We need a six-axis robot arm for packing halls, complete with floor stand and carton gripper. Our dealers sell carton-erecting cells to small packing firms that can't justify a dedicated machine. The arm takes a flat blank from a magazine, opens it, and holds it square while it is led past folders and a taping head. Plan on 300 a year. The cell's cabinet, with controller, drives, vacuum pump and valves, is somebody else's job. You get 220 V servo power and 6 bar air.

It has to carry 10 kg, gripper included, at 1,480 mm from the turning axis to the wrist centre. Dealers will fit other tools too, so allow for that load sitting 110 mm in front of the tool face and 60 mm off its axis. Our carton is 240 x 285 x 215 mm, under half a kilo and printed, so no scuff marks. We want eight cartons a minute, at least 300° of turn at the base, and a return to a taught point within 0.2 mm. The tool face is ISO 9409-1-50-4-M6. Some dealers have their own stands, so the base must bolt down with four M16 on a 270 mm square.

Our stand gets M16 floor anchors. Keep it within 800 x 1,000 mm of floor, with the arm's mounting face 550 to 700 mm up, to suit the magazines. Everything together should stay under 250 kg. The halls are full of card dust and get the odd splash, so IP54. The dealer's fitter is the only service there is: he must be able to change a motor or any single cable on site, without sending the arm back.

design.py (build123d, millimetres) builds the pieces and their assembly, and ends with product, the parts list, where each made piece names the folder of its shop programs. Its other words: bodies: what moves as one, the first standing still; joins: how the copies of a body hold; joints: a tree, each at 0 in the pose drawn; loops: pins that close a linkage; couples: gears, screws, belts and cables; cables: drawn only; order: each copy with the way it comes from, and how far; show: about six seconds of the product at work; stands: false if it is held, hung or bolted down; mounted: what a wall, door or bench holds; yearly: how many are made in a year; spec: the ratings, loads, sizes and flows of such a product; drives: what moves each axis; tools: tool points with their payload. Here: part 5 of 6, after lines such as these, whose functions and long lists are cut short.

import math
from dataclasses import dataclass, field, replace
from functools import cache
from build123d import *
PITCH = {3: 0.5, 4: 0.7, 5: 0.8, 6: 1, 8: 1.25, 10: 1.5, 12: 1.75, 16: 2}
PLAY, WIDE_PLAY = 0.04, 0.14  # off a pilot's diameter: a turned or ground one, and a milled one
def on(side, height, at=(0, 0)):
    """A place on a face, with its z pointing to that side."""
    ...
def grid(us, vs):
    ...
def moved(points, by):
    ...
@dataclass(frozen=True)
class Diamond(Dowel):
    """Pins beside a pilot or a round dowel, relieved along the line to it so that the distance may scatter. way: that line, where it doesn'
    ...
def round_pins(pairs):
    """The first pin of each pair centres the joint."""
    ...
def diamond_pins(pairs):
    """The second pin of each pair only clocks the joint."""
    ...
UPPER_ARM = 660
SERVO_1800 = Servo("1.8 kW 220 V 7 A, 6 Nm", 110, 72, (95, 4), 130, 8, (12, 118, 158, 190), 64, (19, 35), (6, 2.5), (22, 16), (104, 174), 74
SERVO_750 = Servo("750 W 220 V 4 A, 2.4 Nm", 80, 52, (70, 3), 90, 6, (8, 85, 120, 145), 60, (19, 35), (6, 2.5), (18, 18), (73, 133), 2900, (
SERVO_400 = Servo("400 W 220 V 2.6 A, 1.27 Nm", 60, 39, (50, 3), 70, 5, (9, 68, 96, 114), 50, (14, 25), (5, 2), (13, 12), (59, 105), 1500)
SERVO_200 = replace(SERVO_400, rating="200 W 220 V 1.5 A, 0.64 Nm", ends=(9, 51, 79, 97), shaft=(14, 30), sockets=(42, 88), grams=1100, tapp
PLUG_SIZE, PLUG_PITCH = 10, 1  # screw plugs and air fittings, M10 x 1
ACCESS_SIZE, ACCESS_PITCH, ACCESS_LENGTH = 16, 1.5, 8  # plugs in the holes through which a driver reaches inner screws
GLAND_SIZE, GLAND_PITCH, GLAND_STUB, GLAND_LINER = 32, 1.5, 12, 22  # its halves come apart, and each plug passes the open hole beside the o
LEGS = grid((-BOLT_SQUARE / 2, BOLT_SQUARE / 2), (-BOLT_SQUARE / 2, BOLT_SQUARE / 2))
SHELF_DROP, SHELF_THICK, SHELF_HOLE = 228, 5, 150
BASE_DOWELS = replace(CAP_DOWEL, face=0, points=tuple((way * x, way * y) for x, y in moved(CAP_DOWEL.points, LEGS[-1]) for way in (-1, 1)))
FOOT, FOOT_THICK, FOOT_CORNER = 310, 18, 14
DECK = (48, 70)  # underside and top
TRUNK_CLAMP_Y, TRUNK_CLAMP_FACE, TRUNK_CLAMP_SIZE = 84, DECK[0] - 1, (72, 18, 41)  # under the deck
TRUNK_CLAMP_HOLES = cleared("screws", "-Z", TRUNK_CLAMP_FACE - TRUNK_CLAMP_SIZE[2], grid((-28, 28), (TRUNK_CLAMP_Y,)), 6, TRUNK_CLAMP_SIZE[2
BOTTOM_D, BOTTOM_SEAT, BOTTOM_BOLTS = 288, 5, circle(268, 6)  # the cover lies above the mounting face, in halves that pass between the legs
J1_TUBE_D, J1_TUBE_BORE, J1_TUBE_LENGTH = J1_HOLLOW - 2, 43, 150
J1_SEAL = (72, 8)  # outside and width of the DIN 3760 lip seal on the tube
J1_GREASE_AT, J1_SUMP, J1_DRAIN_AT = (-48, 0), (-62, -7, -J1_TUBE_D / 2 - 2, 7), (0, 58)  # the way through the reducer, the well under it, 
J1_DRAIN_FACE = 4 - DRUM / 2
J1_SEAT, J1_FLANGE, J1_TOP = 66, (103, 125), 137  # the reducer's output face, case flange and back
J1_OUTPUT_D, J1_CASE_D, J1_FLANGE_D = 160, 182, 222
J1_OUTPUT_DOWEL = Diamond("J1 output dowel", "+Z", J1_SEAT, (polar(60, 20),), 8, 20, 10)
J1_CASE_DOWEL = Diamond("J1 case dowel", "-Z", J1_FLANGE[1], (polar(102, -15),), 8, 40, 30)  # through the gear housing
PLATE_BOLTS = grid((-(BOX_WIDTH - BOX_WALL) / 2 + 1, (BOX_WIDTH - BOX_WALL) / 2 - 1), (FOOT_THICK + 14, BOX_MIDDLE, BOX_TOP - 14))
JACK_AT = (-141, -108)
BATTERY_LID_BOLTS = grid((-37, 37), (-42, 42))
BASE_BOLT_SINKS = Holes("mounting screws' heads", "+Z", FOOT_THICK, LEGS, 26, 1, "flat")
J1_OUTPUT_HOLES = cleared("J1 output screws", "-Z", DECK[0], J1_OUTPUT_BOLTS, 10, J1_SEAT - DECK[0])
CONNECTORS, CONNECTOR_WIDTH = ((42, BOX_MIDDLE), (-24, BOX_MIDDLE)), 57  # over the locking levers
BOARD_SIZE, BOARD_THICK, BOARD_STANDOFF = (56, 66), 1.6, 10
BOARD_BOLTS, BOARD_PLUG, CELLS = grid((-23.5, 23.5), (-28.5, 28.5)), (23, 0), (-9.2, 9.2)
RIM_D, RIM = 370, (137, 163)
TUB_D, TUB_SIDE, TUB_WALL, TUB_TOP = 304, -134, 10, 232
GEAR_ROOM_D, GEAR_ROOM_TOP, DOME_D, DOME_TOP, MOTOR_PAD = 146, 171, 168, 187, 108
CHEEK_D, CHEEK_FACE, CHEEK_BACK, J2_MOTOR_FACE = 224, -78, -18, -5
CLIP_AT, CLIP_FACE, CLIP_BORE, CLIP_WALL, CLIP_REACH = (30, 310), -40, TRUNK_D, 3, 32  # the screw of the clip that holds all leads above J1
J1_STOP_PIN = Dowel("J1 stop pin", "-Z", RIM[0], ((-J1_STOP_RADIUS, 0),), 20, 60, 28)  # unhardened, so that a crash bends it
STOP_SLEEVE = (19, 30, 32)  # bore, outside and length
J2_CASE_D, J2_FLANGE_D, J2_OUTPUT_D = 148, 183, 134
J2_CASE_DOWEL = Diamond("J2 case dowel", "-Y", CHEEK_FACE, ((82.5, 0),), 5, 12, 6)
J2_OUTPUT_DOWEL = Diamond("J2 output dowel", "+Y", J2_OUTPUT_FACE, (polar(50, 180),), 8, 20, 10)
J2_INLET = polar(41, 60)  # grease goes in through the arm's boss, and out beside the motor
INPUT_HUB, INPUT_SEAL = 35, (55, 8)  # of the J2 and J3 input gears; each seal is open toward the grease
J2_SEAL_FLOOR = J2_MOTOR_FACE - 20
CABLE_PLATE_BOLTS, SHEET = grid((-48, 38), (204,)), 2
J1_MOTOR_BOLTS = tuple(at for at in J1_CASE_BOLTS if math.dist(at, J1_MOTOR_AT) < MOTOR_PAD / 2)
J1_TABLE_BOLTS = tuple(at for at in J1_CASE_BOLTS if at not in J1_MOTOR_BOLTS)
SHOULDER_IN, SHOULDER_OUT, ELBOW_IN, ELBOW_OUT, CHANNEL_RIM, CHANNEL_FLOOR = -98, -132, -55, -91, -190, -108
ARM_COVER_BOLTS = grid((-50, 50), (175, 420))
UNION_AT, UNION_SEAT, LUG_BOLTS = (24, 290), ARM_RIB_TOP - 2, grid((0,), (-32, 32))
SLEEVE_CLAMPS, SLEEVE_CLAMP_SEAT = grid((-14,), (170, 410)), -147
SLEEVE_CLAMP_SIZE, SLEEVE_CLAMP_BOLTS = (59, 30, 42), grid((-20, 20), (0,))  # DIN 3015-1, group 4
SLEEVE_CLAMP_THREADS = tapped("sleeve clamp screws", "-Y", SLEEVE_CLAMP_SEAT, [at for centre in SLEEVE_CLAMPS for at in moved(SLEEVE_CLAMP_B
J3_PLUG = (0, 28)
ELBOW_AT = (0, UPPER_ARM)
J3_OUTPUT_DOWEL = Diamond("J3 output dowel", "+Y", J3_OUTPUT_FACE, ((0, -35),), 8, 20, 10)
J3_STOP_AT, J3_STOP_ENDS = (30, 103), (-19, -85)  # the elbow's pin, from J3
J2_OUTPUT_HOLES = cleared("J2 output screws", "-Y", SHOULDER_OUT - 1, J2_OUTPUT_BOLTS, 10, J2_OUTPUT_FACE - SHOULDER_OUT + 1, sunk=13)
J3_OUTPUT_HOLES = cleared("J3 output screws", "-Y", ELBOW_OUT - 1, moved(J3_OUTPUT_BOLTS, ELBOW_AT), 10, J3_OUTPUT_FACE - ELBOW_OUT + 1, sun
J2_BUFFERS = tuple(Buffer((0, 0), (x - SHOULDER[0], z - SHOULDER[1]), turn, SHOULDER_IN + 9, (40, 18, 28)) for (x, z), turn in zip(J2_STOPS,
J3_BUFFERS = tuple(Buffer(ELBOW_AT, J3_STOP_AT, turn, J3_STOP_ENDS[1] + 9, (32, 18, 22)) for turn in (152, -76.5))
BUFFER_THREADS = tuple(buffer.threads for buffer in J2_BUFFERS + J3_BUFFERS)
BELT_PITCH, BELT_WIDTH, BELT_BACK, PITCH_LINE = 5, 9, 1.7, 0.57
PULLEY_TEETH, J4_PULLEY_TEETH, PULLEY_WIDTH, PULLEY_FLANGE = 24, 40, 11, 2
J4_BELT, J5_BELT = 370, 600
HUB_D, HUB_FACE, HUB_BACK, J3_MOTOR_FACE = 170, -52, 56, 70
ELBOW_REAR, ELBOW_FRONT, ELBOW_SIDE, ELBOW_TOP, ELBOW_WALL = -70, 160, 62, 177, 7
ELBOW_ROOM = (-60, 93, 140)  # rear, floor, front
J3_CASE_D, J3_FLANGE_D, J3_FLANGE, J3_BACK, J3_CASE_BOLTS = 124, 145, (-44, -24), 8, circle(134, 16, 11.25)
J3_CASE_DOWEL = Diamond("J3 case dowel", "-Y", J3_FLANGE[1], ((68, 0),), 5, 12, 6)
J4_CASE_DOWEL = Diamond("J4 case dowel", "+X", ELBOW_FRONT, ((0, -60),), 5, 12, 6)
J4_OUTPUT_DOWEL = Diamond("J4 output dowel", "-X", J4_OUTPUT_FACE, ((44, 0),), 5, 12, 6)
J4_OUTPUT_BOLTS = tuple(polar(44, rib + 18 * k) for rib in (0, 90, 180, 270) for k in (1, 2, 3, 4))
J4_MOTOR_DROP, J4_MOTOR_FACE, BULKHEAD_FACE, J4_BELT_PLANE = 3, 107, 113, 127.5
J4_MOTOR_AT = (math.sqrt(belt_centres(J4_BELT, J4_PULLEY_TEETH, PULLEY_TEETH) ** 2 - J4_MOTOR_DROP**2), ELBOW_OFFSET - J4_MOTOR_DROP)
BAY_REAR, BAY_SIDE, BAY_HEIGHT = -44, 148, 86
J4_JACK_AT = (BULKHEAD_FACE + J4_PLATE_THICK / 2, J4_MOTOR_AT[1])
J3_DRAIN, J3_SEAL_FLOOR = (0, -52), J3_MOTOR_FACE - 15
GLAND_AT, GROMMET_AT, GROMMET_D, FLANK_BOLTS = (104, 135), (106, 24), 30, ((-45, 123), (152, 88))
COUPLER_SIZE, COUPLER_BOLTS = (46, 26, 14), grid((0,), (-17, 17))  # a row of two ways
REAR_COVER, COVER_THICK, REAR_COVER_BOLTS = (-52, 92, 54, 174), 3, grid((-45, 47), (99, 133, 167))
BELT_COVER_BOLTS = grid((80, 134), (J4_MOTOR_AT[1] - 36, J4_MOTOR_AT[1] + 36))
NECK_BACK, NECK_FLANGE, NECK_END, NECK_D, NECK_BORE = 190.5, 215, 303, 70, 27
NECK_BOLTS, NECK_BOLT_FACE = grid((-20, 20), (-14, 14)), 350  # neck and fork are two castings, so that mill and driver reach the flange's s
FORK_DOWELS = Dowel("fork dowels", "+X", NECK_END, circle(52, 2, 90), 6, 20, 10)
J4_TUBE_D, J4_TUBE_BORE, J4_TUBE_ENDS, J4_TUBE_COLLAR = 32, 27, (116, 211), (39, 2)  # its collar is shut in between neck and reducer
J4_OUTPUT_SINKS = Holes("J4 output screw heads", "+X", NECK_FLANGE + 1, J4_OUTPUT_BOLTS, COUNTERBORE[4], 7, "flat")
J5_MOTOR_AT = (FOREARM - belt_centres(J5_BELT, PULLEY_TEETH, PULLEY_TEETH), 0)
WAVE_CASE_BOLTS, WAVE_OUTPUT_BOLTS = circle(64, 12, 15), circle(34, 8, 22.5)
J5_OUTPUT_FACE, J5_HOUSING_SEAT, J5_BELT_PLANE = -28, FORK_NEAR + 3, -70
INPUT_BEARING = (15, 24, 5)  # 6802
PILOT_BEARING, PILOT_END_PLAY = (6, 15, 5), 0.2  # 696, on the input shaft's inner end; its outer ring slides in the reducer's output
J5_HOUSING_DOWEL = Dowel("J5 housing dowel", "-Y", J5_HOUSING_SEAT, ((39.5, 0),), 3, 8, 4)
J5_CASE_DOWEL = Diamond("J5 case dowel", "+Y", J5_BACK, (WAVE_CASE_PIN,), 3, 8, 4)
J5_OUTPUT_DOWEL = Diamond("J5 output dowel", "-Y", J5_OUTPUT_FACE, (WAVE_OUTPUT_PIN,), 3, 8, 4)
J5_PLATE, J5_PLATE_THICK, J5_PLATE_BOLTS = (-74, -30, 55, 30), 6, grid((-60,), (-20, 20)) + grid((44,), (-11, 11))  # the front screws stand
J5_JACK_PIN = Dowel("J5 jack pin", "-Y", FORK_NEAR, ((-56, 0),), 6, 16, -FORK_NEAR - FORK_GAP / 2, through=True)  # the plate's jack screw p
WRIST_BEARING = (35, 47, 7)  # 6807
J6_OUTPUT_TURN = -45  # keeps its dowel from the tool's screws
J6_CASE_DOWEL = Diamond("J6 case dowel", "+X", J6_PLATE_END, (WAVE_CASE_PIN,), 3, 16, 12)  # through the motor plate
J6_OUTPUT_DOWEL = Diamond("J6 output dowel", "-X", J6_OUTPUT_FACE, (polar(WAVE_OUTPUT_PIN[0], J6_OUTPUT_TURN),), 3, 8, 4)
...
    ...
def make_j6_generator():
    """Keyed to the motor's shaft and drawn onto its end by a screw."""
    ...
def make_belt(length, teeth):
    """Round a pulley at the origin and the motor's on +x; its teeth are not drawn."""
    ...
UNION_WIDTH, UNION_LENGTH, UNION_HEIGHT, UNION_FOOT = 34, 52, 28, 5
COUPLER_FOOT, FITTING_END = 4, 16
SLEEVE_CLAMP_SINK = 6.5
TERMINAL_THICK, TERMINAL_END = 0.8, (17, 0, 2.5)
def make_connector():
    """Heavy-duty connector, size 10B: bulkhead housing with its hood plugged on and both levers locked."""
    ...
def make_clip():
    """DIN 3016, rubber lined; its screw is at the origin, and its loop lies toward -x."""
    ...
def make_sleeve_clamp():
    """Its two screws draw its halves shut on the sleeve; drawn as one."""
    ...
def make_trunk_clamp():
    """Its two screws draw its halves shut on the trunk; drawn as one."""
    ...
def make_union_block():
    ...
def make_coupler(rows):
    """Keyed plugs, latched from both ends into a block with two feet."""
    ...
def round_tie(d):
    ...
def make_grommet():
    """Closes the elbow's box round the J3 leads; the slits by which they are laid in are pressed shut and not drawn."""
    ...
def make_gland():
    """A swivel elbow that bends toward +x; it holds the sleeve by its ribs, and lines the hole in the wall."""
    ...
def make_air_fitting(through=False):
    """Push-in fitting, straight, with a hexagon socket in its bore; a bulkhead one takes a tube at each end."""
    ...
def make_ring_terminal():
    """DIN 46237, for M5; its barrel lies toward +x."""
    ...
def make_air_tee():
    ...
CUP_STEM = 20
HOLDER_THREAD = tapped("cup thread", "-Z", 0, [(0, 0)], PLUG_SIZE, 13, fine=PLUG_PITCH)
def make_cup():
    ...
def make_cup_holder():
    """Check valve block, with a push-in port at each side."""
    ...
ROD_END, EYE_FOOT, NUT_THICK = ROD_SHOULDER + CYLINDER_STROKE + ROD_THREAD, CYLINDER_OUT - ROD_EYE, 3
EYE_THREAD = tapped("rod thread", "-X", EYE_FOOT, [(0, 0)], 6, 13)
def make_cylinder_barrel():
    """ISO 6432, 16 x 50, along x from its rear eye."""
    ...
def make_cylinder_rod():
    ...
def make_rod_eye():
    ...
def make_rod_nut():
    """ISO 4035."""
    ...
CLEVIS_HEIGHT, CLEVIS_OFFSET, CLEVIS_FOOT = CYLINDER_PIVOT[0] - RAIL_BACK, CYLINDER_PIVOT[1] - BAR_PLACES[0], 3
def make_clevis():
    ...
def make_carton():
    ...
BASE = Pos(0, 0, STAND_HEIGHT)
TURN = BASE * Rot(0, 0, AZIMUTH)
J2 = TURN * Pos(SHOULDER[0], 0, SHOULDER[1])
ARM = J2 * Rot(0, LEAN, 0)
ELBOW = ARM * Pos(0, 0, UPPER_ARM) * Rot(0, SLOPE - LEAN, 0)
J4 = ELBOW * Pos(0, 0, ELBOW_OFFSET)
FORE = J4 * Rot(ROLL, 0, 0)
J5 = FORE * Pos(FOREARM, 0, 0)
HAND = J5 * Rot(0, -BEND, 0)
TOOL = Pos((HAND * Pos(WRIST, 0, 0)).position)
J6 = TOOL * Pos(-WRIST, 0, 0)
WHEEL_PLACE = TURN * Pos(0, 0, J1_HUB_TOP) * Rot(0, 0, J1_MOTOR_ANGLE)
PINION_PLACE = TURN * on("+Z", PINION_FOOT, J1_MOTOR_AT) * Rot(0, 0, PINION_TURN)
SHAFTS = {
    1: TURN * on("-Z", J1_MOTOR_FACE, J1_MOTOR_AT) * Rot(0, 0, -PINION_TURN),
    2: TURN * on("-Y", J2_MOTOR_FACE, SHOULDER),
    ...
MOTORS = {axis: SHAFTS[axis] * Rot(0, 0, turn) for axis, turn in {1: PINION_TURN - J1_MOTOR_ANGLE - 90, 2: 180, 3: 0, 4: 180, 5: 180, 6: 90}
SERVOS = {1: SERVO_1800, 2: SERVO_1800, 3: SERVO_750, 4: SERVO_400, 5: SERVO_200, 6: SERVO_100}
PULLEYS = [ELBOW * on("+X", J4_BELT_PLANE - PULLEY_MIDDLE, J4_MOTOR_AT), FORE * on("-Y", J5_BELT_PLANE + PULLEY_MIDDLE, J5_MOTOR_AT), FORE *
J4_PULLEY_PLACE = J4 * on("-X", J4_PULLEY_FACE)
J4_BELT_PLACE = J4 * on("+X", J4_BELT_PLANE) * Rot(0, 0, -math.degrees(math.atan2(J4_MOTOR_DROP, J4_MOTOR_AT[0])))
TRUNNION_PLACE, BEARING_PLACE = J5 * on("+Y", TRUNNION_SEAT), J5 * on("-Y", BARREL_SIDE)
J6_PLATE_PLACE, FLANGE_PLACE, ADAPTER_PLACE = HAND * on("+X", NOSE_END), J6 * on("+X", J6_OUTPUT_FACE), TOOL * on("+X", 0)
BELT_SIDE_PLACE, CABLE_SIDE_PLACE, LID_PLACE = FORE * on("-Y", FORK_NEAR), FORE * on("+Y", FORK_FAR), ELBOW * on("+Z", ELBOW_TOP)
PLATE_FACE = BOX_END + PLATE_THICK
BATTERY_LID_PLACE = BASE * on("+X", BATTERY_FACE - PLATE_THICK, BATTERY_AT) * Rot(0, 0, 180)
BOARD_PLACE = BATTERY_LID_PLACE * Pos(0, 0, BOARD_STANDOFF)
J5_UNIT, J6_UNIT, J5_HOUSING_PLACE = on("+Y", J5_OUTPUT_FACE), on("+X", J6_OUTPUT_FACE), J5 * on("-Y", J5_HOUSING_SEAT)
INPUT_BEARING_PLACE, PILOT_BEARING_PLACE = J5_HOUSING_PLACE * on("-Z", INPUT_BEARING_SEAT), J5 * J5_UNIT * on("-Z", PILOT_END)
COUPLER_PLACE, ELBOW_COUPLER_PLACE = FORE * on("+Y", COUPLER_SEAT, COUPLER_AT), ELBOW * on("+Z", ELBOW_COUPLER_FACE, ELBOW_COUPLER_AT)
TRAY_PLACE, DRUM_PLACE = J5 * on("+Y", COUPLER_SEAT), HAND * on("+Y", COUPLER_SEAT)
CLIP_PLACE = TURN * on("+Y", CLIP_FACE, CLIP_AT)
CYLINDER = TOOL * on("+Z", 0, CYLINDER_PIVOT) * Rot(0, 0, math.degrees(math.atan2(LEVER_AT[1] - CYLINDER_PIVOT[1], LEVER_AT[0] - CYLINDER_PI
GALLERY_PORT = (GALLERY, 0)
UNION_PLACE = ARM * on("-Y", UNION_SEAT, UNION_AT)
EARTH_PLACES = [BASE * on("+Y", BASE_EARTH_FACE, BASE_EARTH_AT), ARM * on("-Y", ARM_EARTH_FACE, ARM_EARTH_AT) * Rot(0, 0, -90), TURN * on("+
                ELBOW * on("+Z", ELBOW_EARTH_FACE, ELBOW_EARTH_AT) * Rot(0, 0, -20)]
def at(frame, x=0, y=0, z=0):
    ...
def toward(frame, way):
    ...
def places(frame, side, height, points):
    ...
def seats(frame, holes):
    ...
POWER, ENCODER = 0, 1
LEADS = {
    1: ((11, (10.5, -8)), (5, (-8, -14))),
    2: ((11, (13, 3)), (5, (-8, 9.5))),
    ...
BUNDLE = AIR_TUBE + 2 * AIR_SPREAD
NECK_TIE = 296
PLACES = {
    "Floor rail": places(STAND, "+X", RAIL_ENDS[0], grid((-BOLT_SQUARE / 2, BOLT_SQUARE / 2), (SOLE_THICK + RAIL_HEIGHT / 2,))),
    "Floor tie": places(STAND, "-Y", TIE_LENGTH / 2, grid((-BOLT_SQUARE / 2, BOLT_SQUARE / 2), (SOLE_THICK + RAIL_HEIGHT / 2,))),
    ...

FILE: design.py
# Each pin, its frame, and the pieces that its copies are pressed into
DOWELS = {
    "Base dowel": (BASE_DOWELS, BASE, "Leg cap-1", "Leg cap-4"),
    "J1 output dowel": (J1_OUTPUT_DOWEL, BASE, "Base"),
    "J1 case dowel": (J1_CASE_DOWEL, TURN, "J1 gear housing"),
    "J1 stop pin": (J1_STOP_PIN, TURN, "Turntable"),
    "J2 case dowel": (J2_CASE_DOWEL, J2, "Turntable"),
    "J2 output dowel": (J2_OUTPUT_DOWEL, ARM, "Upper arm"),
    "J3 output dowel": (J3_OUTPUT_DOWEL, ARM * Pos(0, 0, UPPER_ARM), "Upper arm"),
    "J3 case dowel": (J3_CASE_DOWEL, ELBOW, "Elbow housing"),
    "J4 case dowel": (J4_CASE_DOWEL, J4, "Elbow housing"),
    "J4 output dowel": (J4_OUTPUT_DOWEL, FORE, "Forearm neck"),
    "Fork dowel": (round_pins(FORK_DOWELS), FORE, "Forearm neck"),
    "Fork diamond pin": (diamond_pins(FORK_DOWELS), FORE, "Forearm neck"),
    "J5 jack pin": (J5_JACK_PIN, FORE * Pos(J5_MOTOR_AT[0], 0, 0), "Forearm fork"),
    "J5 housing dowel": (J5_HOUSING_DOWEL, J5, "Forearm fork"),
    "J5 case dowel": (J5_CASE_DOWEL, J5, "J5 input housing"),
    "J5 output dowel": (J5_OUTPUT_DOWEL, HAND, "Wrist body"),
    "J6 case dowel": (J6_CASE_DOWEL, HAND, "J6 motor plate"),
    "J6 output dowel": (J6_OUTPUT_DOWEL, J6, "Tool flange"),
    "Rail dowel": (round_pins(RAIL_DOWELS), TOOL, "Cup rail"),
    "Rail diamond pin": (diamond_pins(RAIL_DOWELS), TOOL, "Cup rail"),
    "Bridge dowel": (round_pins(BRIDGE_DOWELS), TOOL, "Jaw arm"),
    "Bridge diamond pin": (diamond_pins(BRIDGE_DOWELS), TOOL, "Jaw arm"),
}
PLACES |= {name: [frame * place for place in pin.places] for name, (pin, frame, *_) in DOWELS.items()}
CAP, LOW, WASHERED, BUTTON, SET = "ISO4762", "DIN7984", "DIN6900", "ISO7380", "ISO4026"
SCREWS = {
    "Base bolt": (LOW, 16, 35, places(BASE, "+Z", FOOT_THICK - BASE_BOLT_SINKS.depth, LEGS)),
    "Jack screw": (CAP, 12, 55, places(BASE, "+Z", 55, [JACK_AT])),
    "Connector plate screw": (BUTTON, 4, 12, places(BASE, "+Y", PLATE_FACE, PLATE_BOLTS)),
    "Battery lid screw": (BUTTON, 4, 12, places(BATTERY_LID_PLACE, "-Z", 0, BATTERY_LID_BOLTS)),
    "Connector screw": (CAP, 4, 8, places(BASE, "+Y", PLATE_FACE + 4, CONNECTOR_THREADS.points)),
    "Earth screw": (WASHERED, 5, 10, [place * Pos(0, 0, TERMINAL_THICK) for place in EARTH_PLACES]),
    "Board screw": (BUTTON, 3, 6, places(BOARD_PLACE, "+Z", BOARD_THICK, BOARD_BOLTS)),
    "J1 output screw": (CAP, 10, 35, seats(BASE, J1_OUTPUT_HOLES)),
    "Trunk clamp screw": (CAP, 6, 45, seats(BASE, TRUNK_CLAMP_HOLES)),
    "Bottom cover screw": (BUTTON, 4, 8, places(BASE, "-Z", BOTTOM_SEAT - SHEET, BOTTOM_BOLTS)),
    "J1 case screw": (CAP, 10, 40, places(TURN, "-Z", J1_FLANGE[0], J1_MOTOR_BOLTS)),
    "Turntable screw": (CAP, 10, 60, places(TURN, "-Z", J1_FLANGE[0], J1_TABLE_BOLTS)),
    "J1 wheel screw": (CAP, 5, 16, seats(WHEEL_PLACE, WHEEL_HOLES)),
    "Pinion set screw": (SET, 6, 8, places(PINION_PLACE, "+Y", SERVO_1800.shaft[0] / 2 + 8, PINION_SET_SCREW.points)),
    "J1 motor screw": (CAP, 8, 25, seats(MOTORS[1], SERVO_1800.holes)),
    "Clip screw": (CAP, 6, 12, [CLIP_PLACE * Pos(0, 0, CLIP_WALL - 1)]),
    "Cable plate screw": (BUTTON, 4, 8, places(TURN, "-Y", TUB_SIDE - SHEET, CABLE_PLATE_BOLTS)),
    "J2 case screw": (CAP, 8, 25, seats(J2, J2_CASE_HOLES)),
    "J2 motor screw": (CAP, 8, 25, seats(MOTORS[2], SERVO_1800.holes)),
    "J2 end screw": (CAP, 6, 45, [J2 * on("-Y", J2_GEAR_END)]),
    "J2 output screw": (CAP, 10, 35, seats(ARM, J2_OUTPUT_HOLES)),
    "Arm cover screw": (BUTTON, 4, 10, places(ARM, "-Y", CHANNEL_RIM - SHEET, ARM_COVER_BOLTS)),
    "Union block screw": (CAP, 5, 12, places(UNION_PLACE, "+Z", UNION_FOOT, LUG_BOLTS)),
    "Sleeve clamp screw": (CAP, 6, 45, places(ARM, "-Y", SLEEVE_CLAMP_SEAT - SLEEVE_CLAMP_SIZE[2] + SLEEVE_CLAMP_SINK, SLEEVE_CLAMP_THREADS.points)),
    "Buffer screw": (CAP, 4, 10, [place * Pos(0, 0, BUFFER_BASE) for holes in BUFFER_THREADS for place in seats(ARM, holes)]),
    "J3 output screw": (CAP, 10, 40, seats(ARM, J3_OUTPUT_HOLES)),
    "J3 case screw": (CAP, 6, 35, seats(ELBOW, J3_CASE_HOLES)),
    "J3 motor screw": (CAP, 6, 20, seats(MOTORS[3], SERVO_750.holes)),
    "J3 end screw": (CAP, 6, 90, [ELBOW * on("-Y", J3_GEAR_END)]),
    "J4 case screw": (CAP, 5, 35, seats(J4, J4_CASE_HOLES)),
    "J4 motor screw": (CAP, 5, 20, seats(MOTORS[4], SERVO_400.holes)),
    "J4 jack screw": (CAP, 4, 16, places(ELBOW, "+Y", BAY_SIDE - 1, [J4_JACK_AT])),
    "Flank screw": (BUTTON, 5, 8, places(ELBOW, "-Y", -ELBOW_SIDE, FLANK_BOLTS)),
    "J4 pulley screw": (CAP, 3, 12, seats(J4_PULLEY_PLACE, J4_PULLEY_HOLES)),
    "Pulley set screw": (SET, 4, 8, [place * on("+Y", SERVO_400.shaft[0] / 2 + 8, PULLEY_SET_SCREW.points[0]) for place in PULLEYS]),
    "Belt cover screw": (BUTTON, 3, 8, places(ELBOW, "+X", ELBOW_FRONT + COVER_THICK, BELT_COVER_BOLTS)),
    "Rear cover screw": (CAP, 4, 8, places(ELBOW, "-X", ELBOW_REAR - COVER_THICK, REAR_COVER_BOLTS)),
    "Lid screw": (CAP, 4, 12, seats(LID_PLACE, ELBOW_LID.holes)),
    "Elbow coupler screw": (CAP, 3, 10, places(ELBOW_COUPLER_PLACE, "+Z", COUPLER_FOOT, COUPLER_BOLTS)),
    "J4 output screw": (CAP, 4, 25, places(FORE, "+X", J4_OUTPUT_SINKS.face - J4_OUTPUT_SINKS.depth, J4_OUTPUT_BOLTS)),
    "Neck screw": (CAP, 8, 65, places(FORE, "+X", NECK_BOLT_FACE, NECK_BOLTS)),
    "J5 case screw": (CAP, 3, 35, seats(J5 * J5_UNIT, WAVE_CASE_HOLES)),
    "J5 housing screw": (CAP, 3, 10, seats(J5_HOUSING_PLACE, J5_HOUSING_HOLES)),
    "J5 motor screw": (BUTTON, 5, 12, places(SHAFTS[5], "+Z", J5_PLATE_THICK, SERVO_200.bolts())),
    "J5 plate screw": (WASHERED, 4, 16, places(SHAFTS[5], "+Z", J5_PLATE_THICK, J5_PLATE_BOLTS)),
    "J5 jack screw": (CAP, 3, 20, places(SHAFTS[5], "-X", J5_JACK_PIN.points[0][0] - J5_JACK_PIN.d / 2 - 20, J5_PLATE_CUTS[1].points)),
    "Coupler screw": (CAP, 3, 10, places(COUPLER_PLACE, "+Z", COUPLER_FOOT, COUPLER_BOLTS)),
    "Trunnion screw": (BUTTON, 3, 6, seats(TRUNNION_PLACE, TRUNNION_HOLES)),
    "Tray screw": (BUTTON, 3, 16, seats(TRAY_PLACE, LID_HOLES)),
    "Belt side screw": (CAP, 4, 12, seats(BELT_SIDE_PLACE, BELT_SIDE.holes)),
    "Cable side screw": (CAP, 4, 12, seats(CABLE_SIDE_PLACE, CABLE_SIDE.holes)),
    "J5 output screw": (LOW, 6, 10, places(HAND, "+Y", J5_OUTPUT_SINKS.face - J5_OUTPUT_SINKS.depth, WAVE_OUTPUT_BOLTS)),
    "J6 motor screw": (CAP, 3, 10, seats(J6_PLATE_PLACE, J6_MOTOR_HOLES)),
    "J6 end screw": (CAP, 3, 8, [HAND * J6_UNIT * Pos(0, 0, J6_SHAFT_END + J6_WEB)]),
    "J6 case screw": (CAP, 3, 40, seats(HAND * J6_UNIT, WAVE_CASE_HOLES)),
    "J6 output screw": (LOW, 6, 12, seats(FLANGE_PLACE, J6_OUTPUT_HOLES)),
    "Adapter screw": (CAP, 6, 16, seats(ADAPTER_PLACE, ADAPTER_HOLES)),
    "Manifold screw": (CAP, 5, 30, seats(TOOL * on("+X", ADAPTER_END), BLOCK_HOLES)),
    "Cross bar screw": (CAP, 5, 20, places(TOOL, "+X", RAIL_BACK, grid(BAR_PLACES, BAR_BOLTS))),
    "Rail screw": (CAP, 5, 20, places(TOOL, "-X", BLOCK_END, grid(BAR_PLACES, (-RAIL_SPREAD, RAIL_SPREAD)))),
    "Finger screw": (BUTTON, 4, 16, places(TOOL, "+X", RAIL_FRONT + FINGER_THICK, grid(FINGER_BOLTS, (-RAIL_SPREAD,)))),
    "Clevis screw": (CAP, 4, 12, places(TOOL, "+X", RAIL_BACK + CLEVIS_FOOT, grid(BAR_PLACES[:1], FOOT_BOLTS))),
    "Bridge screw": (CAP, 5, 20, places(TOOL, "+Y", JAW_FRONT + 2 * BAR_THICK, grid((JAW_BRIDGE,), (-JAW_SPREAD, JAW_SPREAD)))),
}


def screws(name):
    standard, size, length, at = SCREWS[name]
    screw = {CAP: make_cap_screw, LOW: make_low_screw, WASHERED: make_washer_screw, BUTTON: make_button_screw, SET: make_set_screw}[standard](size, length)
    return [place * screw for place in at]


def each(name, piece):
    return [place * piece for place in PLACES[name]]


def dowels(name):
    pin = DOWELS[name][0]
    return each(name, make_diamond_pin(pin) if isinstance(pin, Diamond) else make_dowel(pin.d, pin.length))


def o_ring(d):
    return make_o_ring(seal_bore(d), O_RING_CORD)


if __name__ == "__main__":
    assembly = Compound(children=[
        *each("Floor rail", make_floor_rail()),  # Floor rail
        *each("Floor tie", make_floor_tie()),  # Floor tie
        *each("Outrigger", make_outrigger()),  # Outrigger
        *each("Foot plate", make_foot_plate()),  # Foot plate
        *each("Leg", make_leg()),  # Leg
        *each("Leg cap", make_leg_cap()),  # Leg cap
        BASE * Pos(0, 0, -SHELF_DROP) * make_shelf(),  # Shelf-1
        BASE * make_base(),  # Base-1
        BASE * on("-Y", PLATE_FACE) * make_connector_plate(),  # Connector plate-1
        BASE * on("+Y", PLATE_FACE, CONNECTORS[0]) * make_connector(),  # Power connector-1
        BASE * on("+Y", PLATE_FACE, CONNECTORS[1]) * make_connector(),  # Signal connector-1
        *each("Earth terminal", make_ring_terminal()),  # Earth terminal
        *each("Air inlet", make_air_fitting(through=True)),  # Air inlet
        *each("Board standoff", ring(3, 0, (4.2, BOARD_STANDOFF))),  # Board standoff
        BOARD_PLACE * make_battery_board(),  # Battery board-1
        BATTERY_LID_PLACE * make_battery_lid(),  # Battery lid-1
        BASE * Pos(0, 0, DECK[0]) * make_j1_tube(),  # J1 cable tube-1
        BASE * on("-X", J1_DRAIN_FACE, J1_DRAIN_AT) * make_screw_plug(),  # J1 drain plug-1
        *each("Bottom cover", make_bottom_cover()),  # Bottom cover
        TURN * on("-Z", RIM[0], *J1_STOP_PIN.points) * ring(STOP_SLEEVE[0], 0, STOP_SLEEVE[1:]),  # J1 stop sleeve-1
        BASE * make_j1_output(),  # J1 reducer output-1
        TURN * make_j1_case(),  # J1 reducer case-1
        TURN * make_j1_input(),  # J1 reducer input-1
        TURN * Pos(0, 0, J1_O_RING) * o_ring(J1_CASE_D),  # J1 O-ring-1
        WHEEL_PLACE * make_j1_wheel(),  # J1 wheel-1
        PINION_PLACE * make_j1_pinion(),  # J1 pinion-1
        TURN * make_gear_housing(),  # J1 gear housing-1
        TURN * make_turntable(),  # Turntable-1
        TURN * Pos(0, 0, GEAR_ROOM_TOP) * make_lip_seal(J1_TUBE_D, *J1_SEAL),  # J1 seal-1
        *each("Turntable grease plug", make_screw_plug()),  # Turntable grease plug
        CLIP_PLACE * make_clip(),  # Harness clip-1
        TURN * on("-Y", TUB_SIDE) * make_cable_plate(),  # Cable plate-1
        *each("J2 stop pin", make_j2_stop_pin()),  # J2 stop pin
        J2 * make_j2_case(),  # J2 reducer case-1
        ARM * make_j2_output(),  # J2 reducer output-1
        J2 * input_gear(SERVO_1800, J2_MOTOR_FACE, J2_GEAR_END),  # J2 input gear-1
        J2 * on("+Y", J2_O_RING) * o_ring(J2_CASE_D),  # J2 O-ring-1
        J2 * on("+Y", J2_SEAL_FLOOR) * make_lip_seal(INPUT_HUB, *INPUT_SEAL),  # J2 seal-1
        ARM * make_upper_arm(),  # Upper arm-1
        *each("J2 buffer", make_buffer(J2_BUFFERS[0])),  # J2 buffer
        *each("J3 buffer", make_buffer(J3_BUFFERS[0])),  # J3 buffer
        ARM * on("-Y", SHOULDER_OUT, J2_INLET) * make_flush_plug(PLUG_SIZE),  # J2 inlet plug-1
        UNION_PLACE * make_union_block(),  # Air union block-1
        ARM * on("-Y", CHANNEL_RIM) * make_arm_cover(),  # Arm cover-1

        ARM * on("-Y", ELBOW_OUT + 1, moved([J3_PLUG], ELBOW_AT)[0]) * make_screw_plug(),  # J3 grease plug-1
        ARM * Pos(0, 0, UPPER_ARM) * make_j3_output(),  # J3 reducer output-1
        ELBOW * make_j3_case(),  # J3 reducer case-1
        ELBOW * input_gear(SERVO_750, J3_MOTOR_FACE, J3_GEAR_END),  # J3 input gear-1
        ELBOW * on("+Y", J3_O_RING) * o_ring(J3_CASE_D),  # J3 O-ring-1
        ELBOW * on("+Y", J3_SEAL_FLOOR) * make_lip_seal(INPUT_HUB, *INPUT_SEAL),  # J3 seal-1
        ELBOW * make_elbow(),  # Elbow housing-1
        LID_PLACE * make_elbow_lid(),  # Elbow lid-1
        ELBOW * on("+X", ELBOW_REAR - COVER_THICK) * make_rear_cover(),  # Rear cover-1
        ELBOW * on("+X", ELBOW_FRONT) * make_belt_cover(),  # Belt cover-1
        *each("Harness gland", make_gland()),  # Harness gland
        ELBOW * on("-Y", J3_STOP_ENDS[0], J3_STOP_AT) * make_j3_stop_pin(),  # J3 stop pin-1
        ELBOW_COUPLER_PLACE * make_coupler(2),  # Elbow coupler-1
        *each("Elbow access plug", make_flush_plug(ACCESS_SIZE)),  # Elbow access plug
        ELBOW * on("+X", BULKHEAD_FACE, J4_MOTOR_AT) * make_j4_plate(),  # J4 tension plate-1
        ELBOW * on("+Y", J3_MOTOR_FACE, J3_DRAIN) * make_screw_plug(),  # J3 drain plug-1
        ELBOW * on("+Z", ELBOW_ROOM[1], GROMMET_AT) * make_grommet(),  # Grommet-1
        J4 * make_j4_case(),  # J4 reducer case-1
        FORE * make_j4_output(),  # J4 reducer output-1
        J4 * make_j4_generator(),  # J4 wave generator-1
        J4_PULLEY_PLACE * make_j4_pulley(),  # J4 pulley-1
        *each("Pulley", make_pulley()),  # Pulley
        J4_BELT_PLACE * make_belt(J4_BELT, J4_PULLEY_TEETH),  # J4 belt-1
        FORE * on("-X", J4_TUBE_ENDS[1]) * make_j4_tube(),  # J4 cable tube-1
        FORE * make_neck(),  # Forearm neck-1
        *each("Fork access plug", make_flush_plug(ACCESS_SIZE)),  # Fork access plug
        COUPLER_PLACE * make_coupler(1),  # J6 coupler-1
        FORE * make_fork(),  # Forearm fork-1
        BELT_SIDE_PLACE * make_belt_side_cover(),  # Belt side cover-1
        CABLE_SIDE_PLACE * make_cable_side_cover(),  # Cable side cover-1
        SHAFTS[5] * make_j5_plate(),  # J5 motor plate-1
        J5 * on("-Y", J5_BELT_PLANE) * Rot(0, 0, 180) * make_belt(J5_BELT, PULLEY_TEETH),  # J5 belt-1
        J5 * J5_UNIT * make_wave_case(),  # J5 reducer case-1
        HAND * J5_UNIT * make_wave_output(),  # J5 reducer output-1
        J5 * J5_UNIT * make_j5_generator(),  # J5 wave generator-1
        J5 * J5_UNIT * make_j5_key(),  # J5 key-1
        J5_HOUSING_PLACE * make_j5_housing(),  # J5 input housing-1
        INPUT_BEARING_PLACE * ring(INPUT_BEARING[0], 0, (19.46, INPUT_BEARING[2])),  # Input bearing inner ring-1
        INPUT_BEARING_PLACE * ring(19.5, 0, INPUT_BEARING[1:]),  # Input bearing outer ring-1
        PILOT_BEARING_PLACE * ring(PILOT_BEARING[0], 0, (10.46, PILOT_BEARING[2])),  # Pilot bearing inner ring-1
        PILOT_BEARING_PLACE * ring(10.5, 0, PILOT_BEARING[1:]),  # Pilot bearing outer ring-1
        TRUNNION_PLACE * make_trunnion(),  # Trunnion-1
        DRUM_PLACE * make_ribbon_drum(),  # Ribbon drum-1
        TRAY_PLACE * make_ribbon_tray(),  # Ribbon tray-1
        TRAY_PLACE * make_tray_lid(),  # Tray lid-1
        BEARING_PLACE * ring(WRIST_BEARING[0], 0, (40.96, WRIST_BEARING[2])),  # Wrist bearing inner ring-1
        BEARING_PLACE * ring(41, 0, WRIST_BEARING[1:]),  # Wrist bearing outer ring-1
        HAND * make_wrist(),  # Wrist body-1
        J6_PLATE_PLACE * make_j6_plate(),  # J6 motor plate-1
        HAND * J6_UNIT * make_wave_case(),  # J6 reducer case-1
        J6 * J6_UNIT * Rot(0, 0, J6_OUTPUT_TURN) * make_wave_output(),  # J6 reducer output-1
        HAND * J6_UNIT * make_j6_generator(),  # J6 wave generator-1
        FLANGE_PLACE * make_tool_flange(),  # Tool flange-1
        MOTORS[1] * make_stator(SERVOS[1]),  # J1 motor stator-1
        SHAFTS[1] * make_rotor(SERVOS[1]),  # J1 motor rotor-1
        MOTORS[1] * make_brake(SERVOS[1]),  # J1 motor brake-1
        MOTORS[1] * make_encoder(SERVOS[1]),  # J1 motor encoder-1
        MOTORS[2] * make_stator(SERVOS[2]),  # J2 motor stator-1
        SHAFTS[2] * make_rotor(SERVOS[2]),  # J2 motor rotor-1
        MOTORS[2] * make_brake(SERVOS[2]),  # J2 motor brake-1
        MOTORS[2] * make_encoder(SERVOS[2]),  # J2 motor encoder-1
        MOTORS[3] * make_stator(SERVOS[3]),  # J3 motor stator-1
        SHAFTS[3] * make_rotor(SERVOS[3]),  # J3 motor rotor-1
        MOTORS[3] * make_brake(SERVOS[3]),  # J3 motor brake-1
        MOTORS[3] * make_encoder(SERVOS[3]),  # J3 motor encoder-1
        MOTORS[4] * make_stator(SERVOS[4]),  # J4 motor stator-1
        SHAFTS[4] * make_rotor(SERVOS[4]),  # J4 motor rotor-1
        MOTORS[4] * make_brake(SERVOS[4]),  # J4 motor brake-1
        MOTORS[4] * make_encoder(SERVOS[4]),  # J4 motor encoder-1
        MOTORS[5] * make_stator(SERVOS[5]),  # J5 motor stator-1
        SHAFTS[5] * make_rotor(SERVOS[5]),  # J5 motor rotor-1
        MOTORS[5] * make_brake(SERVOS[5]),  # J5 motor brake-1
        MOTORS[5] * make_encoder(SERVOS[5]),  # J5 motor encoder-1
        MOTORS[6] * make_stator(SERVOS[6]),  # J6 motor stator-1
        SHAFTS[6] * make_rotor(SERVOS[6]),  # J6 motor rotor-1
        MOTORS[6] * make_brake(SERVOS[6]),  # J6 motor brake-1
        MOTORS[6] * make_encoder(SERVOS[6]),  # J6 motor encoder-1
        FLANGE_PLACE * on("+Z", FLANGE_THICK - 6, FLANGE_DOWEL[0]) * make_dowel(6, 14),  # Tool dowel-1
        ADAPTER_PLACE * make_adapter(),  # Gripper adapter-1
        TOOL * on("+X", ADAPTER_END) * make_manifold(),  # Manifold-1
        TOOL * on("-Y", -BLOCK_SIZE[0] / 2, GALLERY_PORT) * make_air_fitting(),  # Vacuum inlet-1
        *each("Air tee", make_air_tee()),  # Air tee
        *each("Cross bar", make_cross_bar()),  # Cross bar
        *each("Cup rail", make_cup_rail()),  # Cup rail
        *each("Rail cup", make_cup()),  # Rail cup
        *each("Rail cup holder", make_cup_holder()),  # Rail cup holder
        TOOL * on("+X", RAIL_FRONT) * make_finger(),  # Flap finger-1
        *each("Hinge pin", make_dowel(ROLLER_PIN, 2 * BAR)),  # Hinge pin
        *each("Hinge bush", ring(ROLLER_PIN + 0.05, -BAR, (ROLLER_D, 0), (15, 1))),  # Hinge bush
        *each("Jaw arm", make_jaw_arm()),  # Jaw arm
        TOOL * on("+Y", JAW_FRONT + BAR_THICK, (JAW_BRIDGE, 0)) * make_jaw_bridge(),  # Jaw bridge-1
        *each("Jaw cup", make_cup()),  # Jaw cup
        *each("Jaw cup holder", make_cup_holder()),  # Jaw cup holder
        *each("Blanking plug", ring(0, -7, (4.5, 0), (8, 5))),  # Blanking plug
        TOOL * on("+Z", -45, LEVER_AT) * make_dowel(CYLINDER_PIN, 90),  # Lever pin-1
        TOOL * on("+X", RAIL_BACK, (BAR_PLACES[0], 0)) * make_clevis(),  # Clevis-1
        TOOL * on("+Z", -9, CYLINDER_PIVOT) * make_dowel(CYLINDER_PIN, 18),  # Clevis pin-1
        CYLINDER * make_cylinder_barrel(),  # Cylinder barrel-1
        CYLINDER * make_cylinder_rod(),  # Cylinder rod-1
        CYLINDER * on("-X", EYE_FOOT) * make_rod_nut(),  # Rod nut-1
        CYLINDER * make_rod_eye(),  # Rod eye-1
        TOOL * make_carton(),  # Carton-1
        BASE * make_trunk_clamp(),  # Trunk clamp-1
        *each("Sleeve clamp", make_sleeve_clamp()),  # Sleeve clamp
        FORE * on("+X", NECK_TIE) * round_tie(NECK_D + 7.8),  # Neck tie-1
        *each("Bundle tie", round_tie(BUNDLE - 1)),  # Bundle tie
        *dowels("Base dowel"),  # Base dowel
        *dowels("J1 output dowel"),  # J1 output dowel
        *dowels("J1 case dowel"),  # J1 case dowel
        *dowels("J1 stop pin"),  # J1 stop pin
        *dowels("J2 case dowel"),  # J2 case dowel
        *dowels("J2 output dowel"),  # J2 output dowel
        *dowels("J3 output dowel"),  # J3 output dowel
        *dowels("J3 case dowel"),  # J3 case dowel
        *dowels("J4 case dowel"),  # J4 case dowel
        *dowels("J4 output dowel"),  # J4 output dowel
        *dowels("Fork dowel"),  # Fork dowel
        *dowels("Fork diamond pin"),  # Fork diamond pin
        *dowels("J5 jack pin"),  # J5 jack pin
        *dowels("J5 housing dowel"),  # J5 housing dowel
        *dowels("J5 case dowel"),  # J5 case dowel
        *dowels("J5 output dowel"),  # J5 output dowel
        *dowels("J6 case dowel"),  # J6 case dowel
        *dowels("J6 output dowel"),  # J6 output dowel
        *dowels("Rail dowel"),  # Rail dowel
        *dowels("Rail diamond pin"),  # Rail diamond pin
        *dowels("Bridge dowel"),  # Bridge dowel
        *dowels("Bridge diamond pin"),  # Bridge diamond pin
        *screws("Base bolt"),  # Base bolt
        *screws("Jack screw"),  # Jack screw
        *screws("Connector plate screw"),  # Connector plate screw
        *screws("Battery lid screw"),  # Battery lid screw
        *screws("Connector screw"),  # Connector screw
        *screws("Earth screw"),  # Earth screw
        *screws("Board screw"),  # Board screw
        *screws("J1 output screw"),  # J1 output screw
        *screws("Trunk clamp screw"),  # Trunk clamp screw
        *screws("Bottom cover screw"),  # Bottom cover screw
        *screws("J1 case screw"),  # J1 case screw
        *screws("Turntable screw"),  # Turntable screw
        *screws("J1 wheel screw"),  # J1 wheel screw
        *screws("Pinion set screw"),  # Pinion set screw
        *screws("J1 motor screw"),  # J1 motor screw
        *screws("Clip screw"),  # Clip screw
        *screws("Cable plate screw"),  # Cable plate screw
        *screws("J2 case screw"),  # J2 case screw
        *screws("J2 motor screw"),  # J2 motor screw
        *screws("J2 end screw"),  # J2 end screw
        *screws("J2 output screw"),  # J2 output screw
        *screws("Arm cover screw"),  # Arm cover screw
        *screws("Union block screw"),  # Union block screw
        *screws("Sleeve clamp screw"),  # Sleeve clamp screw
        *screws("Buffer screw"),  # Buffer screw
        *screws("J3 output screw"),  # J3 output screw
        *screws("J3 case screw"),  # J3 case screw
        *screws("J3 motor screw"),  # J3 motor screw
        *screws("J3 end screw"),  # J3 end screw
        *screws("J4 case screw"),  # J4 case screw
        *screws("J4 motor screw"),  # J4 motor screw
        *screws("J4 jack screw"),  # J4 jack screw
        *screws("Flank screw"),  # Flank screw
        *screws("J4 pulley screw"),  # J4 pulley screw
        *screws("Pulley set screw"),  # Pulley set screw
        *screws("Belt cover screw"),  # Belt cover screw
        *screws("Rear cover screw"),  # Rear cover screw
        *screws("Lid screw"),  # Lid screw
        *screws("Elbow coupler screw"),  # Elbow coupler screw
        *screws("J4 output screw"),  # J4 output screw
        *screws("Neck screw"),  # Neck screw
        *screws("J5 case screw"),  # J5 case screw
        *screws("J5 housing screw"),  # J5 housing screw
        *screws("J5 motor screw"),  # J5 motor screw
        *screws("J5 plate screw"),  # J5 plate screw
        *screws("J5 jack screw"),  # J5 jack screw
        *screws("Coupler screw"),  # Coupler screw
        *screws("Trunnion screw"),  # Trunnion screw
        *screws("Tray screw"),  # Tray screw
        *screws("Belt side screw"),  # Belt side screw
        *screws("Cable side screw"),  # Cable side screw
        *screws("J5 output screw"),  # J5 output screw
        *screws("J6 motor screw"),  # J6 motor screw
        *screws("J6 end screw"),  # J6 end screw
        *screws("J6 case screw"),  # J6 case screw
        *screws("J6 output screw"),  # J6 output screw
        *screws("Adapter screw"),  # Adapter screw
        *screws("Manifold screw"),  # Manifold screw
        *screws("Cross bar screw"),  # Cross bar screw
        *screws("Rail screw"),  # Rail screw
        *screws("Finger screw"),  # Finger screw
        *screws("Clevis screw"),  # Clevis screw
        *screws("Bridge screw"),  # Bridge screw
    ])


# ================================================================ the product
ORANGE, BLACK, STEEL, DARK_STEEL = "#f2640a paint", "black paint", "steel", "blackened steel"
IRON, MILD, SHAFT_STEEL, GEAR_STEEL, TOUGH_STEEL = "ductile iron", "mild steel S235", "steel C45", "case-hardening steel 16MnCr5", "alloy steel 42CrMo4"
CAST_ALLOY, ALLOY, SHEET_ALLOY, PLASTIC, NYLON = "aluminium A356", "aluminium 6061-T6", "aluminium 5052-H32", "acetal (POM)", "PA12"
J1_REDUCER, J2_RATIO, J3_RATIO, J4_REDUCER, J5_RATIO, J6_RATIO = 32.54, 121, 121, 50, 80, 50


def copies(*names):
    """All copies of the pieces named; a name with a number is that one copy."""
    counts = {**{name: len(at) for name, at in PLACES.items()}, **{name: len(row[3]) for name, row in SCREWS.items()}}
    return [copy for name in names for copy in ([name] if name[0] == "@" or name.rpartition("-")[2].isdigit() else [f"{name}-{k + 1}" for k in range(counts.get(name, 1))])]


def made(folder, material, finish):
    return {"folder": folder, "material": material, "finish": finish}


def bought(name, finish, grams, material="steel", threads=()):
    return {"bought": name, "finish": finish, "material": material, "grams": round(grams, 1), "threads": list(threads)}


def bought_pin(pin):
    if not isinstance(pin, Diamond):
        return {"bought": f"ISO2338 {pin.d}x{pin.length}", "finish": STEEL}
    return bought(f"diamond locating pin, hardened, shank {pin.d} m6 x {pin.shank}, head {pin.d - PLAY:g} x {pin.length - pin.shank}", STEEL, pin.d**2 * pin.length / 185)


def stud(size, pitch, length):
    return [{"male": True, "d": size, "pitch": pitch, "from": [0, 0, 0], "to": [0, 0, -length]}]


def motor(axis):
    return [f"J{axis} motor {part}" for part in ("stator", "brake", "encoder")]


def motor_pieces(axis):
    servo = SERVOS[axis]
    name = f"AC servo motor {servo.rating}, {servo.frame} mm flange{' with tapped holes' * servo.tapped_flange}{', low keyed sockets' * servo.low}, shaft seal, thermal sensor, 24 V brake, 17-bit absolute encoder (J{axis})"
    return {
        f"J{axis} motor stator": bought(name, BLACK, 0.58 * servo.grams, threads=servo.holes.threads if servo.tapped_flange else ()),
        f"J{axis} motor rotor": bought(name, STEEL, 0.2 * servo.grams, threads=servo.shaft_thread.threads if servo.end_thread else ()),
        f"J{axis} motor brake": bought(name, BLACK, 0.18 * servo.grams),
        f"J{axis} motor encoder": bought(name, "black plastic", 0.04 * servo.grams, "PBT-GF30"),
    }


def put(frame, side, travel, *names):
    return {"put": copies(*names), "from": toward(frame, side), "travel": travel}


def led(frame, name, *moves):
    """A way in of several moves, each (side, length), from the piece's place outward."""
    return {"put": copies(name), "path": [[length * part for part in toward(frame, side)] for side, length in moves]}


def driven(frame, side, *names):
    """Screws, each kind in a step of its own."""
    return [put(frame, side, SCREWS[name.rpartition("-")[0] if name not in SCREWS else name][2] + 20, name) for name in names]


def group(name, first, *then):
    return {"group": name, "steps": [{"put": copies(*first)}, *then]}


def hinge(name, parent, child, frame, side, span=None):
    return {"name": name, "type": "hinge", "on": parent, "moves": child, "at": at(frame), "axis": toward(frame, side), **({"range": [round(end, 1) for end in span]} if span else {})}


def unit(follows, drive, ratio, *between):
    return {"follows": follows, "drive": drive, "ratio": ratio, "between": copies(*between), "unit": True}


def drive(axis, rated, peak, speed):
    return {"joint": f"J{axis}", "by": copies(f"J{axis} motor stator", f"J{axis} motor rotor"), "rated": rated, "peak": peak, "speed": speed, "brake": True}


RV_50C = "hollow cycloidal reducer RV-50C, 32.54:1, 490 Nm, with main bearings and centre gear hub"
RV_60N = "cycloidal reducer RV-60N, 121:1, 600 Nm, with main bearings and input gear"
RV_20E = "cycloidal reducer RV-20E, 121:1, 167 Nm, with main bearings and input gear"
WAVE_32 = "hollow strain wave reducer size 32, 50:1, 76 Nm, with crossed roller bearing"
J5_WAVE = "flat strain wave reducer size 20 (type CSD-20-2UH), 80:1, 24 Nm, with crossed roller bearing; wave generator with a shaft and a 6 k5 journal, output with a 15 H7 seat"
J6_WAVE = "flat strain wave reducer size 20 (type CSD-20-2UH), 50:1, 17 Nm, with crossed roller bearing; wave generator with a keyed hub"
BEARING = "ball bearing 6807-2RS, 35 x 47 x 7"
AIR_CYLINDER = "air cylinder ISO 6432, 16 x 50, double acting"
SMALL_BEARING = "ball bearing 6802-2RS, 15 x 24 x 5"
MINIATURE_BEARING = "ball bearing 696-2Z, 6 x 15 x 5"
SCREW_PLUG = bought("screw plug DIN 908 M10x1", "zinc steel", 8, threads=stud(PLUG_SIZE, PLUG_PITCH, 8))
ACCESS_PLUG = bought("socket screw plug DIN 906 M16x1.5", "zinc steel", 9, threads=stud(ACCESS_SIZE, ACCESS_PITCH, ACCESS_LENGTH))
CUP = bought("bellows suction cup 40 mm on an M10x1 stem", "black rubber", 28, "aluminium", stud(PLUG_SIZE, PLUG_PITCH, CUP_STEM))
CUP_HOLDER = bought("vacuum check valve block M10x1, two 6 mm push-in ports", "dark grey paint", 55, "aluminium", HOLDER_THREAD.threads)
INPUT_LIP_SEAL = bought("shaft seal 35 x 55 x 8", "black rubber", 20, "rubber NBR")

PIECES = {
    "Floor rail": made("floor_rail", MILD, BLACK),
    "Floor tie": made("floor_tie", MILD, BLACK),
    "Outrigger": made("outrigger", MILD, BLACK),
    "Foot plate": made("foot_plate", MILD, BLACK),
    "Leg": made("leg", MILD, BLACK),
    "Leg cap": made("leg_cap", MILD, BLACK),
    "Shelf": made("shelf", MILD, BLACK),
    "Base": made("base", IRON, ORANGE),
    "Connector plate": made("connector_plate", MILD, ORANGE),
    "Battery lid": made("battery_lid", MILD, ORANGE),
    "Bottom cover": made("bottom_cover", MILD, BLACK),
    "Battery board": made("battery_board", "FR4", "green plastic"),
    "J1 cable tube": made("j1_tube", MILD, STEEL),
    "J1 wheel": made("j1_wheel", GEAR_STEEL, STEEL),
    "J1 pinion": made("j1_pinion", GEAR_STEEL, STEEL),
    "J1 gear housing": made("gear_housing", IRON, ORANGE),
    "Turntable": made("turntable", IRON, ORANGE),
    "Cable plate": made("cable_plate", MILD, BLACK),
    "J2 stop pin": made("j2_stop_pin", TOUGH_STEEL, DARK_STEEL),
    "J3 stop pin": made("j3_stop_pin", TOUGH_STEEL, DARK_STEEL),
    "Upper arm": made("upper_arm", IRON, ORANGE),
    "Arm cover": made("arm_cover", MILD, "#2b2c30 paint"),
    "Elbow housing": made("elbow", CAST_ALLOY, ORANGE),
    "Elbow lid": made("elbow_lid", CAST_ALLOY, ORANGE),
    "Rear cover": made("rear_cover", SHEET_ALLOY, ORANGE),
    "Belt cover": made("belt_cover", SHEET_ALLOY, ORANGE),
    "J4 tension plate": made("j4_plate", MILD, "zinc steel"),
    "J4 pulley": made("j4_pulley", ALLOY, "aluminium"),
    "Pulley": made("pulley", ALLOY, "aluminium"),
    "J4 cable tube": made("j4_tube", PLASTIC, "white plastic"),
    "Forearm neck": made("neck", CAST_ALLOY, ORANGE),
    "Forearm fork": made("fork", CAST_ALLOY, ORANGE),
    "Belt side cover": made("belt_side_cover", CAST_ALLOY, ORANGE),
    "Cable side cover": made("cable_side_cover", CAST_ALLOY, ORANGE),
    "J5 motor plate": made("j5_plate", ALLOY, "aluminium"),
    "Trunnion": made("trunnion", SHAFT_STEEL, DARK_STEEL),
    "J5 input housing": made("j5_housing", ALLOY, "aluminium"),
    "Ribbon drum": made("ribbon_drum", NYLON, "white plastic"),
    "Ribbon tray": made("ribbon_tray", NYLON, "white plastic"),
    "Tray lid": made("tray_lid", NYLON, "white plastic"),
    "Wrist body": made("wrist", CAST_ALLOY, ORANGE),
    "J6 motor plate": made("j6_plate", MILD, DARK_STEEL),
    "Tool flange": made("tool_flange", SHAFT_STEEL, "nickel"),
    "Gripper adapter": made("adapter", ALLOY, "aluminium"),
    "Manifold": made("manifold", ALLOY, "#23407a anodised aluminium"),
    "Cross bar": made("cross_bar", ALLOY, "aluminium"),
    "Cup rail": made("cup_rail", ALLOY, "aluminium"),
    "Jaw arm": made("jaw_arm", ALLOY, "aluminium"),
    "Jaw bridge": made("jaw_bridge", ALLOY, "aluminium"),
    "Flap finger": made("finger", ALLOY, "aluminium"),
    **{name: piece for axis in SERVOS for name, piece in motor_pieces(axis).items()},
    "J1 reducer case": bought(RV_50C, DARK_STEEL, 5400),
    "J1 reducer output": bought(RV_50C, STEEL, 8200, threads=J1_OUTPUT_THREADS.threads),
    "J1 reducer input": bought(RV_50C, STEEL, 1000, threads=J1_HUB_THREADS.threads),
    "J2 reducer case": bought(RV_60N, DARK_STEEL, 2700),
    "J2 reducer output": bought(RV_60N, STEEL, 6200, threads=J2_OUTPUT_THREADS.threads),
    "J2 input gear": bought(RV_60N, STEEL, 250),
    "J3 reducer case": bought(RV_20E, DARK_STEEL, 1700),
    "J3 reducer output": bought(RV_20E, STEEL, 3000, threads=J3_OUTPUT_THREADS.threads),
    "J3 input gear": bought(RV_20E, STEEL, 380),
    "J4 reducer case": bought(WAVE_32, DARK_STEEL, 1500),
    "J4 reducer output": bought(WAVE_32, STEEL, 1050, threads=J4_OUTPUT_THREADS.threads),
    "J4 wave generator": bought(WAVE_32, STEEL, 600, threads=J4_INPUT_THREADS.threads),
    "J5 reducer case": bought(J5_WAVE, DARK_STEEL, 340),
    "J5 reducer output": bought(J5_WAVE, STEEL, 230, threads=WAVE_OUTPUT_THREADS.threads),
    "J5 wave generator": bought(J5_WAVE, STEEL, 122),
    "J6 reducer case": bought(J6_WAVE, DARK_STEEL, 340),
    "J6 reducer output": bought(J6_WAVE, STEEL, 230, threads=WAVE_OUTPUT_THREADS.threads),
    "J6 wave generator": bought(J6_WAVE, STEEL, 90),
    "J5 key": bought(f"parallel key DIN 6885 A 5 x 5 x {J5_KEY_LENGTH}", STEEL, 1.8),
    "Input bearing inner ring": bought(SMALL_BEARING, STEEL, 3),
    "Input bearing outer ring": bought(SMALL_BEARING, STEEL, 4),
    "Pilot bearing inner ring": bought(MINIATURE_BEARING, STEEL, 1.5),
    "Pilot bearing outer ring": bought(MINIATURE_BEARING, STEEL, 2.5),
    "Wrist bearing inner ring": bought(BEARING, STEEL, 13),
    "Wrist bearing outer ring": bought(BEARING, STEEL, 16),
    "J4 belt": bought(f"timing belt HTD {J4_BELT}-5M-{BELT_WIDTH}", "black rubber", 13, "rubber CR"),
    "J5 belt": bought(f"timing belt HTD {J5_BELT}-5M-{BELT_WIDTH}", "black rubber", 21, "rubber CR"),
    **{f"J{axis} O-ring": {"bought": f"ORING {seal_bore(d)}x{O_RING_CORD}"} for axis, d in ((1, J1_CASE_D), (2, J2_CASE_D), (3, J3_CASE_D))},
    "J1 seal": bought("shaft seal {} x {} x {}".format(J1_TUBE_D, *J1_SEAL), "black rubber", 28, "rubber NBR"),
    "J2 seal": INPUT_LIP_SEAL,
    "J3 seal": INPUT_LIP_SEAL,
    "J1 drain plug": SCREW_PLUG,
    "Turntable grease plug": SCREW_PLUG,
    "J2 inlet plug": bought("socket screw plug DIN 906 M10x1", ORANGE, 4, threads=stud(PLUG_SIZE, PLUG_PITCH, ACCESS_LENGTH)),
    "J3 grease plug": SCREW_PLUG,
    "J3 drain plug": SCREW_PLUG,
    "Elbow access plug": ACCESS_PLUG,
    "Fork access plug": ACCESS_PLUG,
    "J1 stop sleeve": bought("polyurethane sleeve {} x {} x {}".format(*STOP_SLEEVE), "black rubber", 16, "TPU"),

    **{name: bought("polyurethane buffer block {} x {} x {}, 95 Shore A, on a steel base".format(*buffers[0].size), "black rubber", grams, "TPU") for name, buffers, grams in (("J2 buffer", J2_BUFFERS, 36), ("J3 buffer", J3_BUFFERS, 24))},
    "Power connector": bought("heavy-duty modular connector size 10B, 9 contacts of 40 A 690 V and 12 of 10 A 400 V, leading earth contact, keyed, crimp contacts that unclip, socket and hood", "grey paint", 340, "aluminium"),
    "Signal connector": bought("heavy-duty connector size 10B, 42 poles 10 A 250 V, keyed, crimp contacts that unclip, socket and hood", "grey paint", 320, "aluminium"),
    "Earth terminal": bought("ring terminal DIN 46237 for M5, 2.5 to 6 mm2", "tin", 1.2, "copper"),
    "Air inlet": bought("push-in bulkhead union 6 mm, M10x1, hexagon socket", "nickel", 18, "brass", stud(PLUG_SIZE, PLUG_PITCH, 14)),
    "Board standoff": {"bought": f"STANDOFF M3x{BOARD_STANDOFF}"},
    "Elbow coupler": bought("four-way keyed and latched plug coupler, 10 A 400 V", "black plastic", 30, "PBT-GF30"),
    "J6 coupler": bought("two-way keyed and latched plug coupler, 10 A 400 V", "black plastic", 16, "PBT-GF30"),
    "Harness clip": bought(f"rubber-lined cable clip DIN 3016, {CLIP_BORE} x 20", "zinc steel", 35),
    "Sleeve clamp": bought("pipe clamp DIN 3015-1, group 4, 30 mm, ribbed halves", "black plastic", 40, "PP"),
    "Air union block": bought("four-way push-in union block, 6 mm", "black plastic", 60, "PBT-GF30"),
    "Blanking plug": bought("push-in blanking plug 6 mm", "black plastic", 1, "PA6"),
    "Harness gland": bought("two-part swivel conduit gland M32x1.5, 45 degrees, NW 26", "black plastic", 45, "PA6", stud(GLAND_SIZE, GLAND_PITCH, GLAND_STUB)),
    "Grommet": bought(f"split push-in cable grommet {GROMMET_D} mm, two holes, for leads of {LEADS[3][POWER][0]} and {LEADS[3][ENCODER][0]} mm", "black rubber", 18, "rubber NBR"),
    "Trunk clamp": bought("two-part cable clamp {} x {} x {}, rubber lined".format(*TRUNK_CLAMP_SIZE), "black plastic", 60, "PA6-GF30"),
    **{name: bought(f"cable tie 4 x {length}", "black plastic", length / 160, "PA6") for name, length in (("Neck tie", 300), ("Bundle tie", 100))},
    **{name: bought_pin(pin) for name, (pin, *_) in DOWELS.items()},
    "Tool dowel": {"bought": "ISO2338 6x14"},
    "Hinge pin": {"bought": "ISO2338 8x40"},
    "Lever pin": {"bought": "ISO2338 6x90"},
    "Clevis pin": {"bought": "ISO2338 6x18"},
    "Hinge bush": bought("flanged bush 8 x 10 x 20", "bronze", 6, "sintered bronze"),  # it turns on its pin as a roller
    "Vacuum inlet": bought("push-in fitting 6 mm, M10x1, hexagon socket", "nickel", 12, "brass", stud(PLUG_SIZE, PLUG_PITCH, 7)),
    "Air tee": bought("push-in swivel tee 6 mm, M10x1", "nickel", 22, "brass", stud(PLUG_SIZE, PLUG_PITCH, 7)),
    "Rail cup": CUP,
    "Jaw cup": CUP,
    "Rail cup holder": CUP_HOLDER,
    "Jaw cup holder": CUP_HOLDER,
    "Clevis": bought("clevis foot for a 16 mm air cylinder", "zinc steel", 35),
    "Cylinder barrel": bought(AIR_CYLINDER, "aluminium", 70, "aluminium"),
    "Cylinder rod": bought(AIR_CYLINDER, STEEL, 30, threads=[{"male": True, "d": 6, "pitch": PITCH[6], "from": [ROD_END - ROD_THREAD, 0, 0], "to": [ROD_END, 0, 0]}]),
    "Rod nut": {"bought": "ISO4035 M6"},
    "Rod eye": bought("rod eye ISO 12240-4 K, M6", STEEL, 25, threads=EYE_THREAD.threads),
    "Carton": {**bought("corrugated carton 240 x 285 x 215", "#a37f4c paint", 240, "card"), "prop": True},
    # Screws are class 12.9 at the reducers and go in with thread locker; those that pierce a grease room are sealed
    **{name: {"bought": f"{standard} M{size}x{length}", "finish": DARK_STEEL} for name, (standard, size, length, _) in SCREWS.items() if standard not in (LOW, WASHERED)},
    "J5 plate screw": bought("cap screw M4x16 with a captive washer, DIN 6900", DARK_STEEL, 2.5, threads=stud(4, PITCH[4], 15)),
    "Earth screw": bought("earth screw M5x10 with a captive toothed washer, DIN 6900", "zinc steel", 3, threads=stud(5, PITCH[5], 9)),
    **{name: bought(f"low head cap screw DIN 7984 M{size}x{length}", DARK_STEEL, size**2 * (length + size) / 170, threads=stud(size, PITCH[size], length)) for name, (standard, size, length, _) in SCREWS.items() if standard == LOW},
}

BODIES = {
    "base": copies("Base", "J1 reducer output"),
    "turntable": copies("Turntable", "J1 gear housing", "Turntable screw", "J1 reducer case", "J1 O-ring", "J1 seal", "J1 case screw", "J1 stop pin", "J1 stop sleeve", *motor(1), "J1 motor screw", "Turntable grease plug", "Earth terminal-3", "Earth screw-3", "Harness clip", "Clip screw",
                        "Cable plate", "Cable plate screw", "Harness gland-1", "J1 case dowel", "J2 case dowel", "J2 stop pin", "J2 reducer case", "J2 O-ring", "J2 seal", "J2 case screw", *motor(2), "J2 motor screw"),
    "J1 input": copies("J1 reducer input", "J1 wheel", "J1 wheel screw"),
    "J1 rotor": copies("J1 motor rotor", "J1 pinion", "Pinion set screw"),
    "J2 rotor": copies("J2 motor rotor", "J2 input gear", "J2 end screw"),
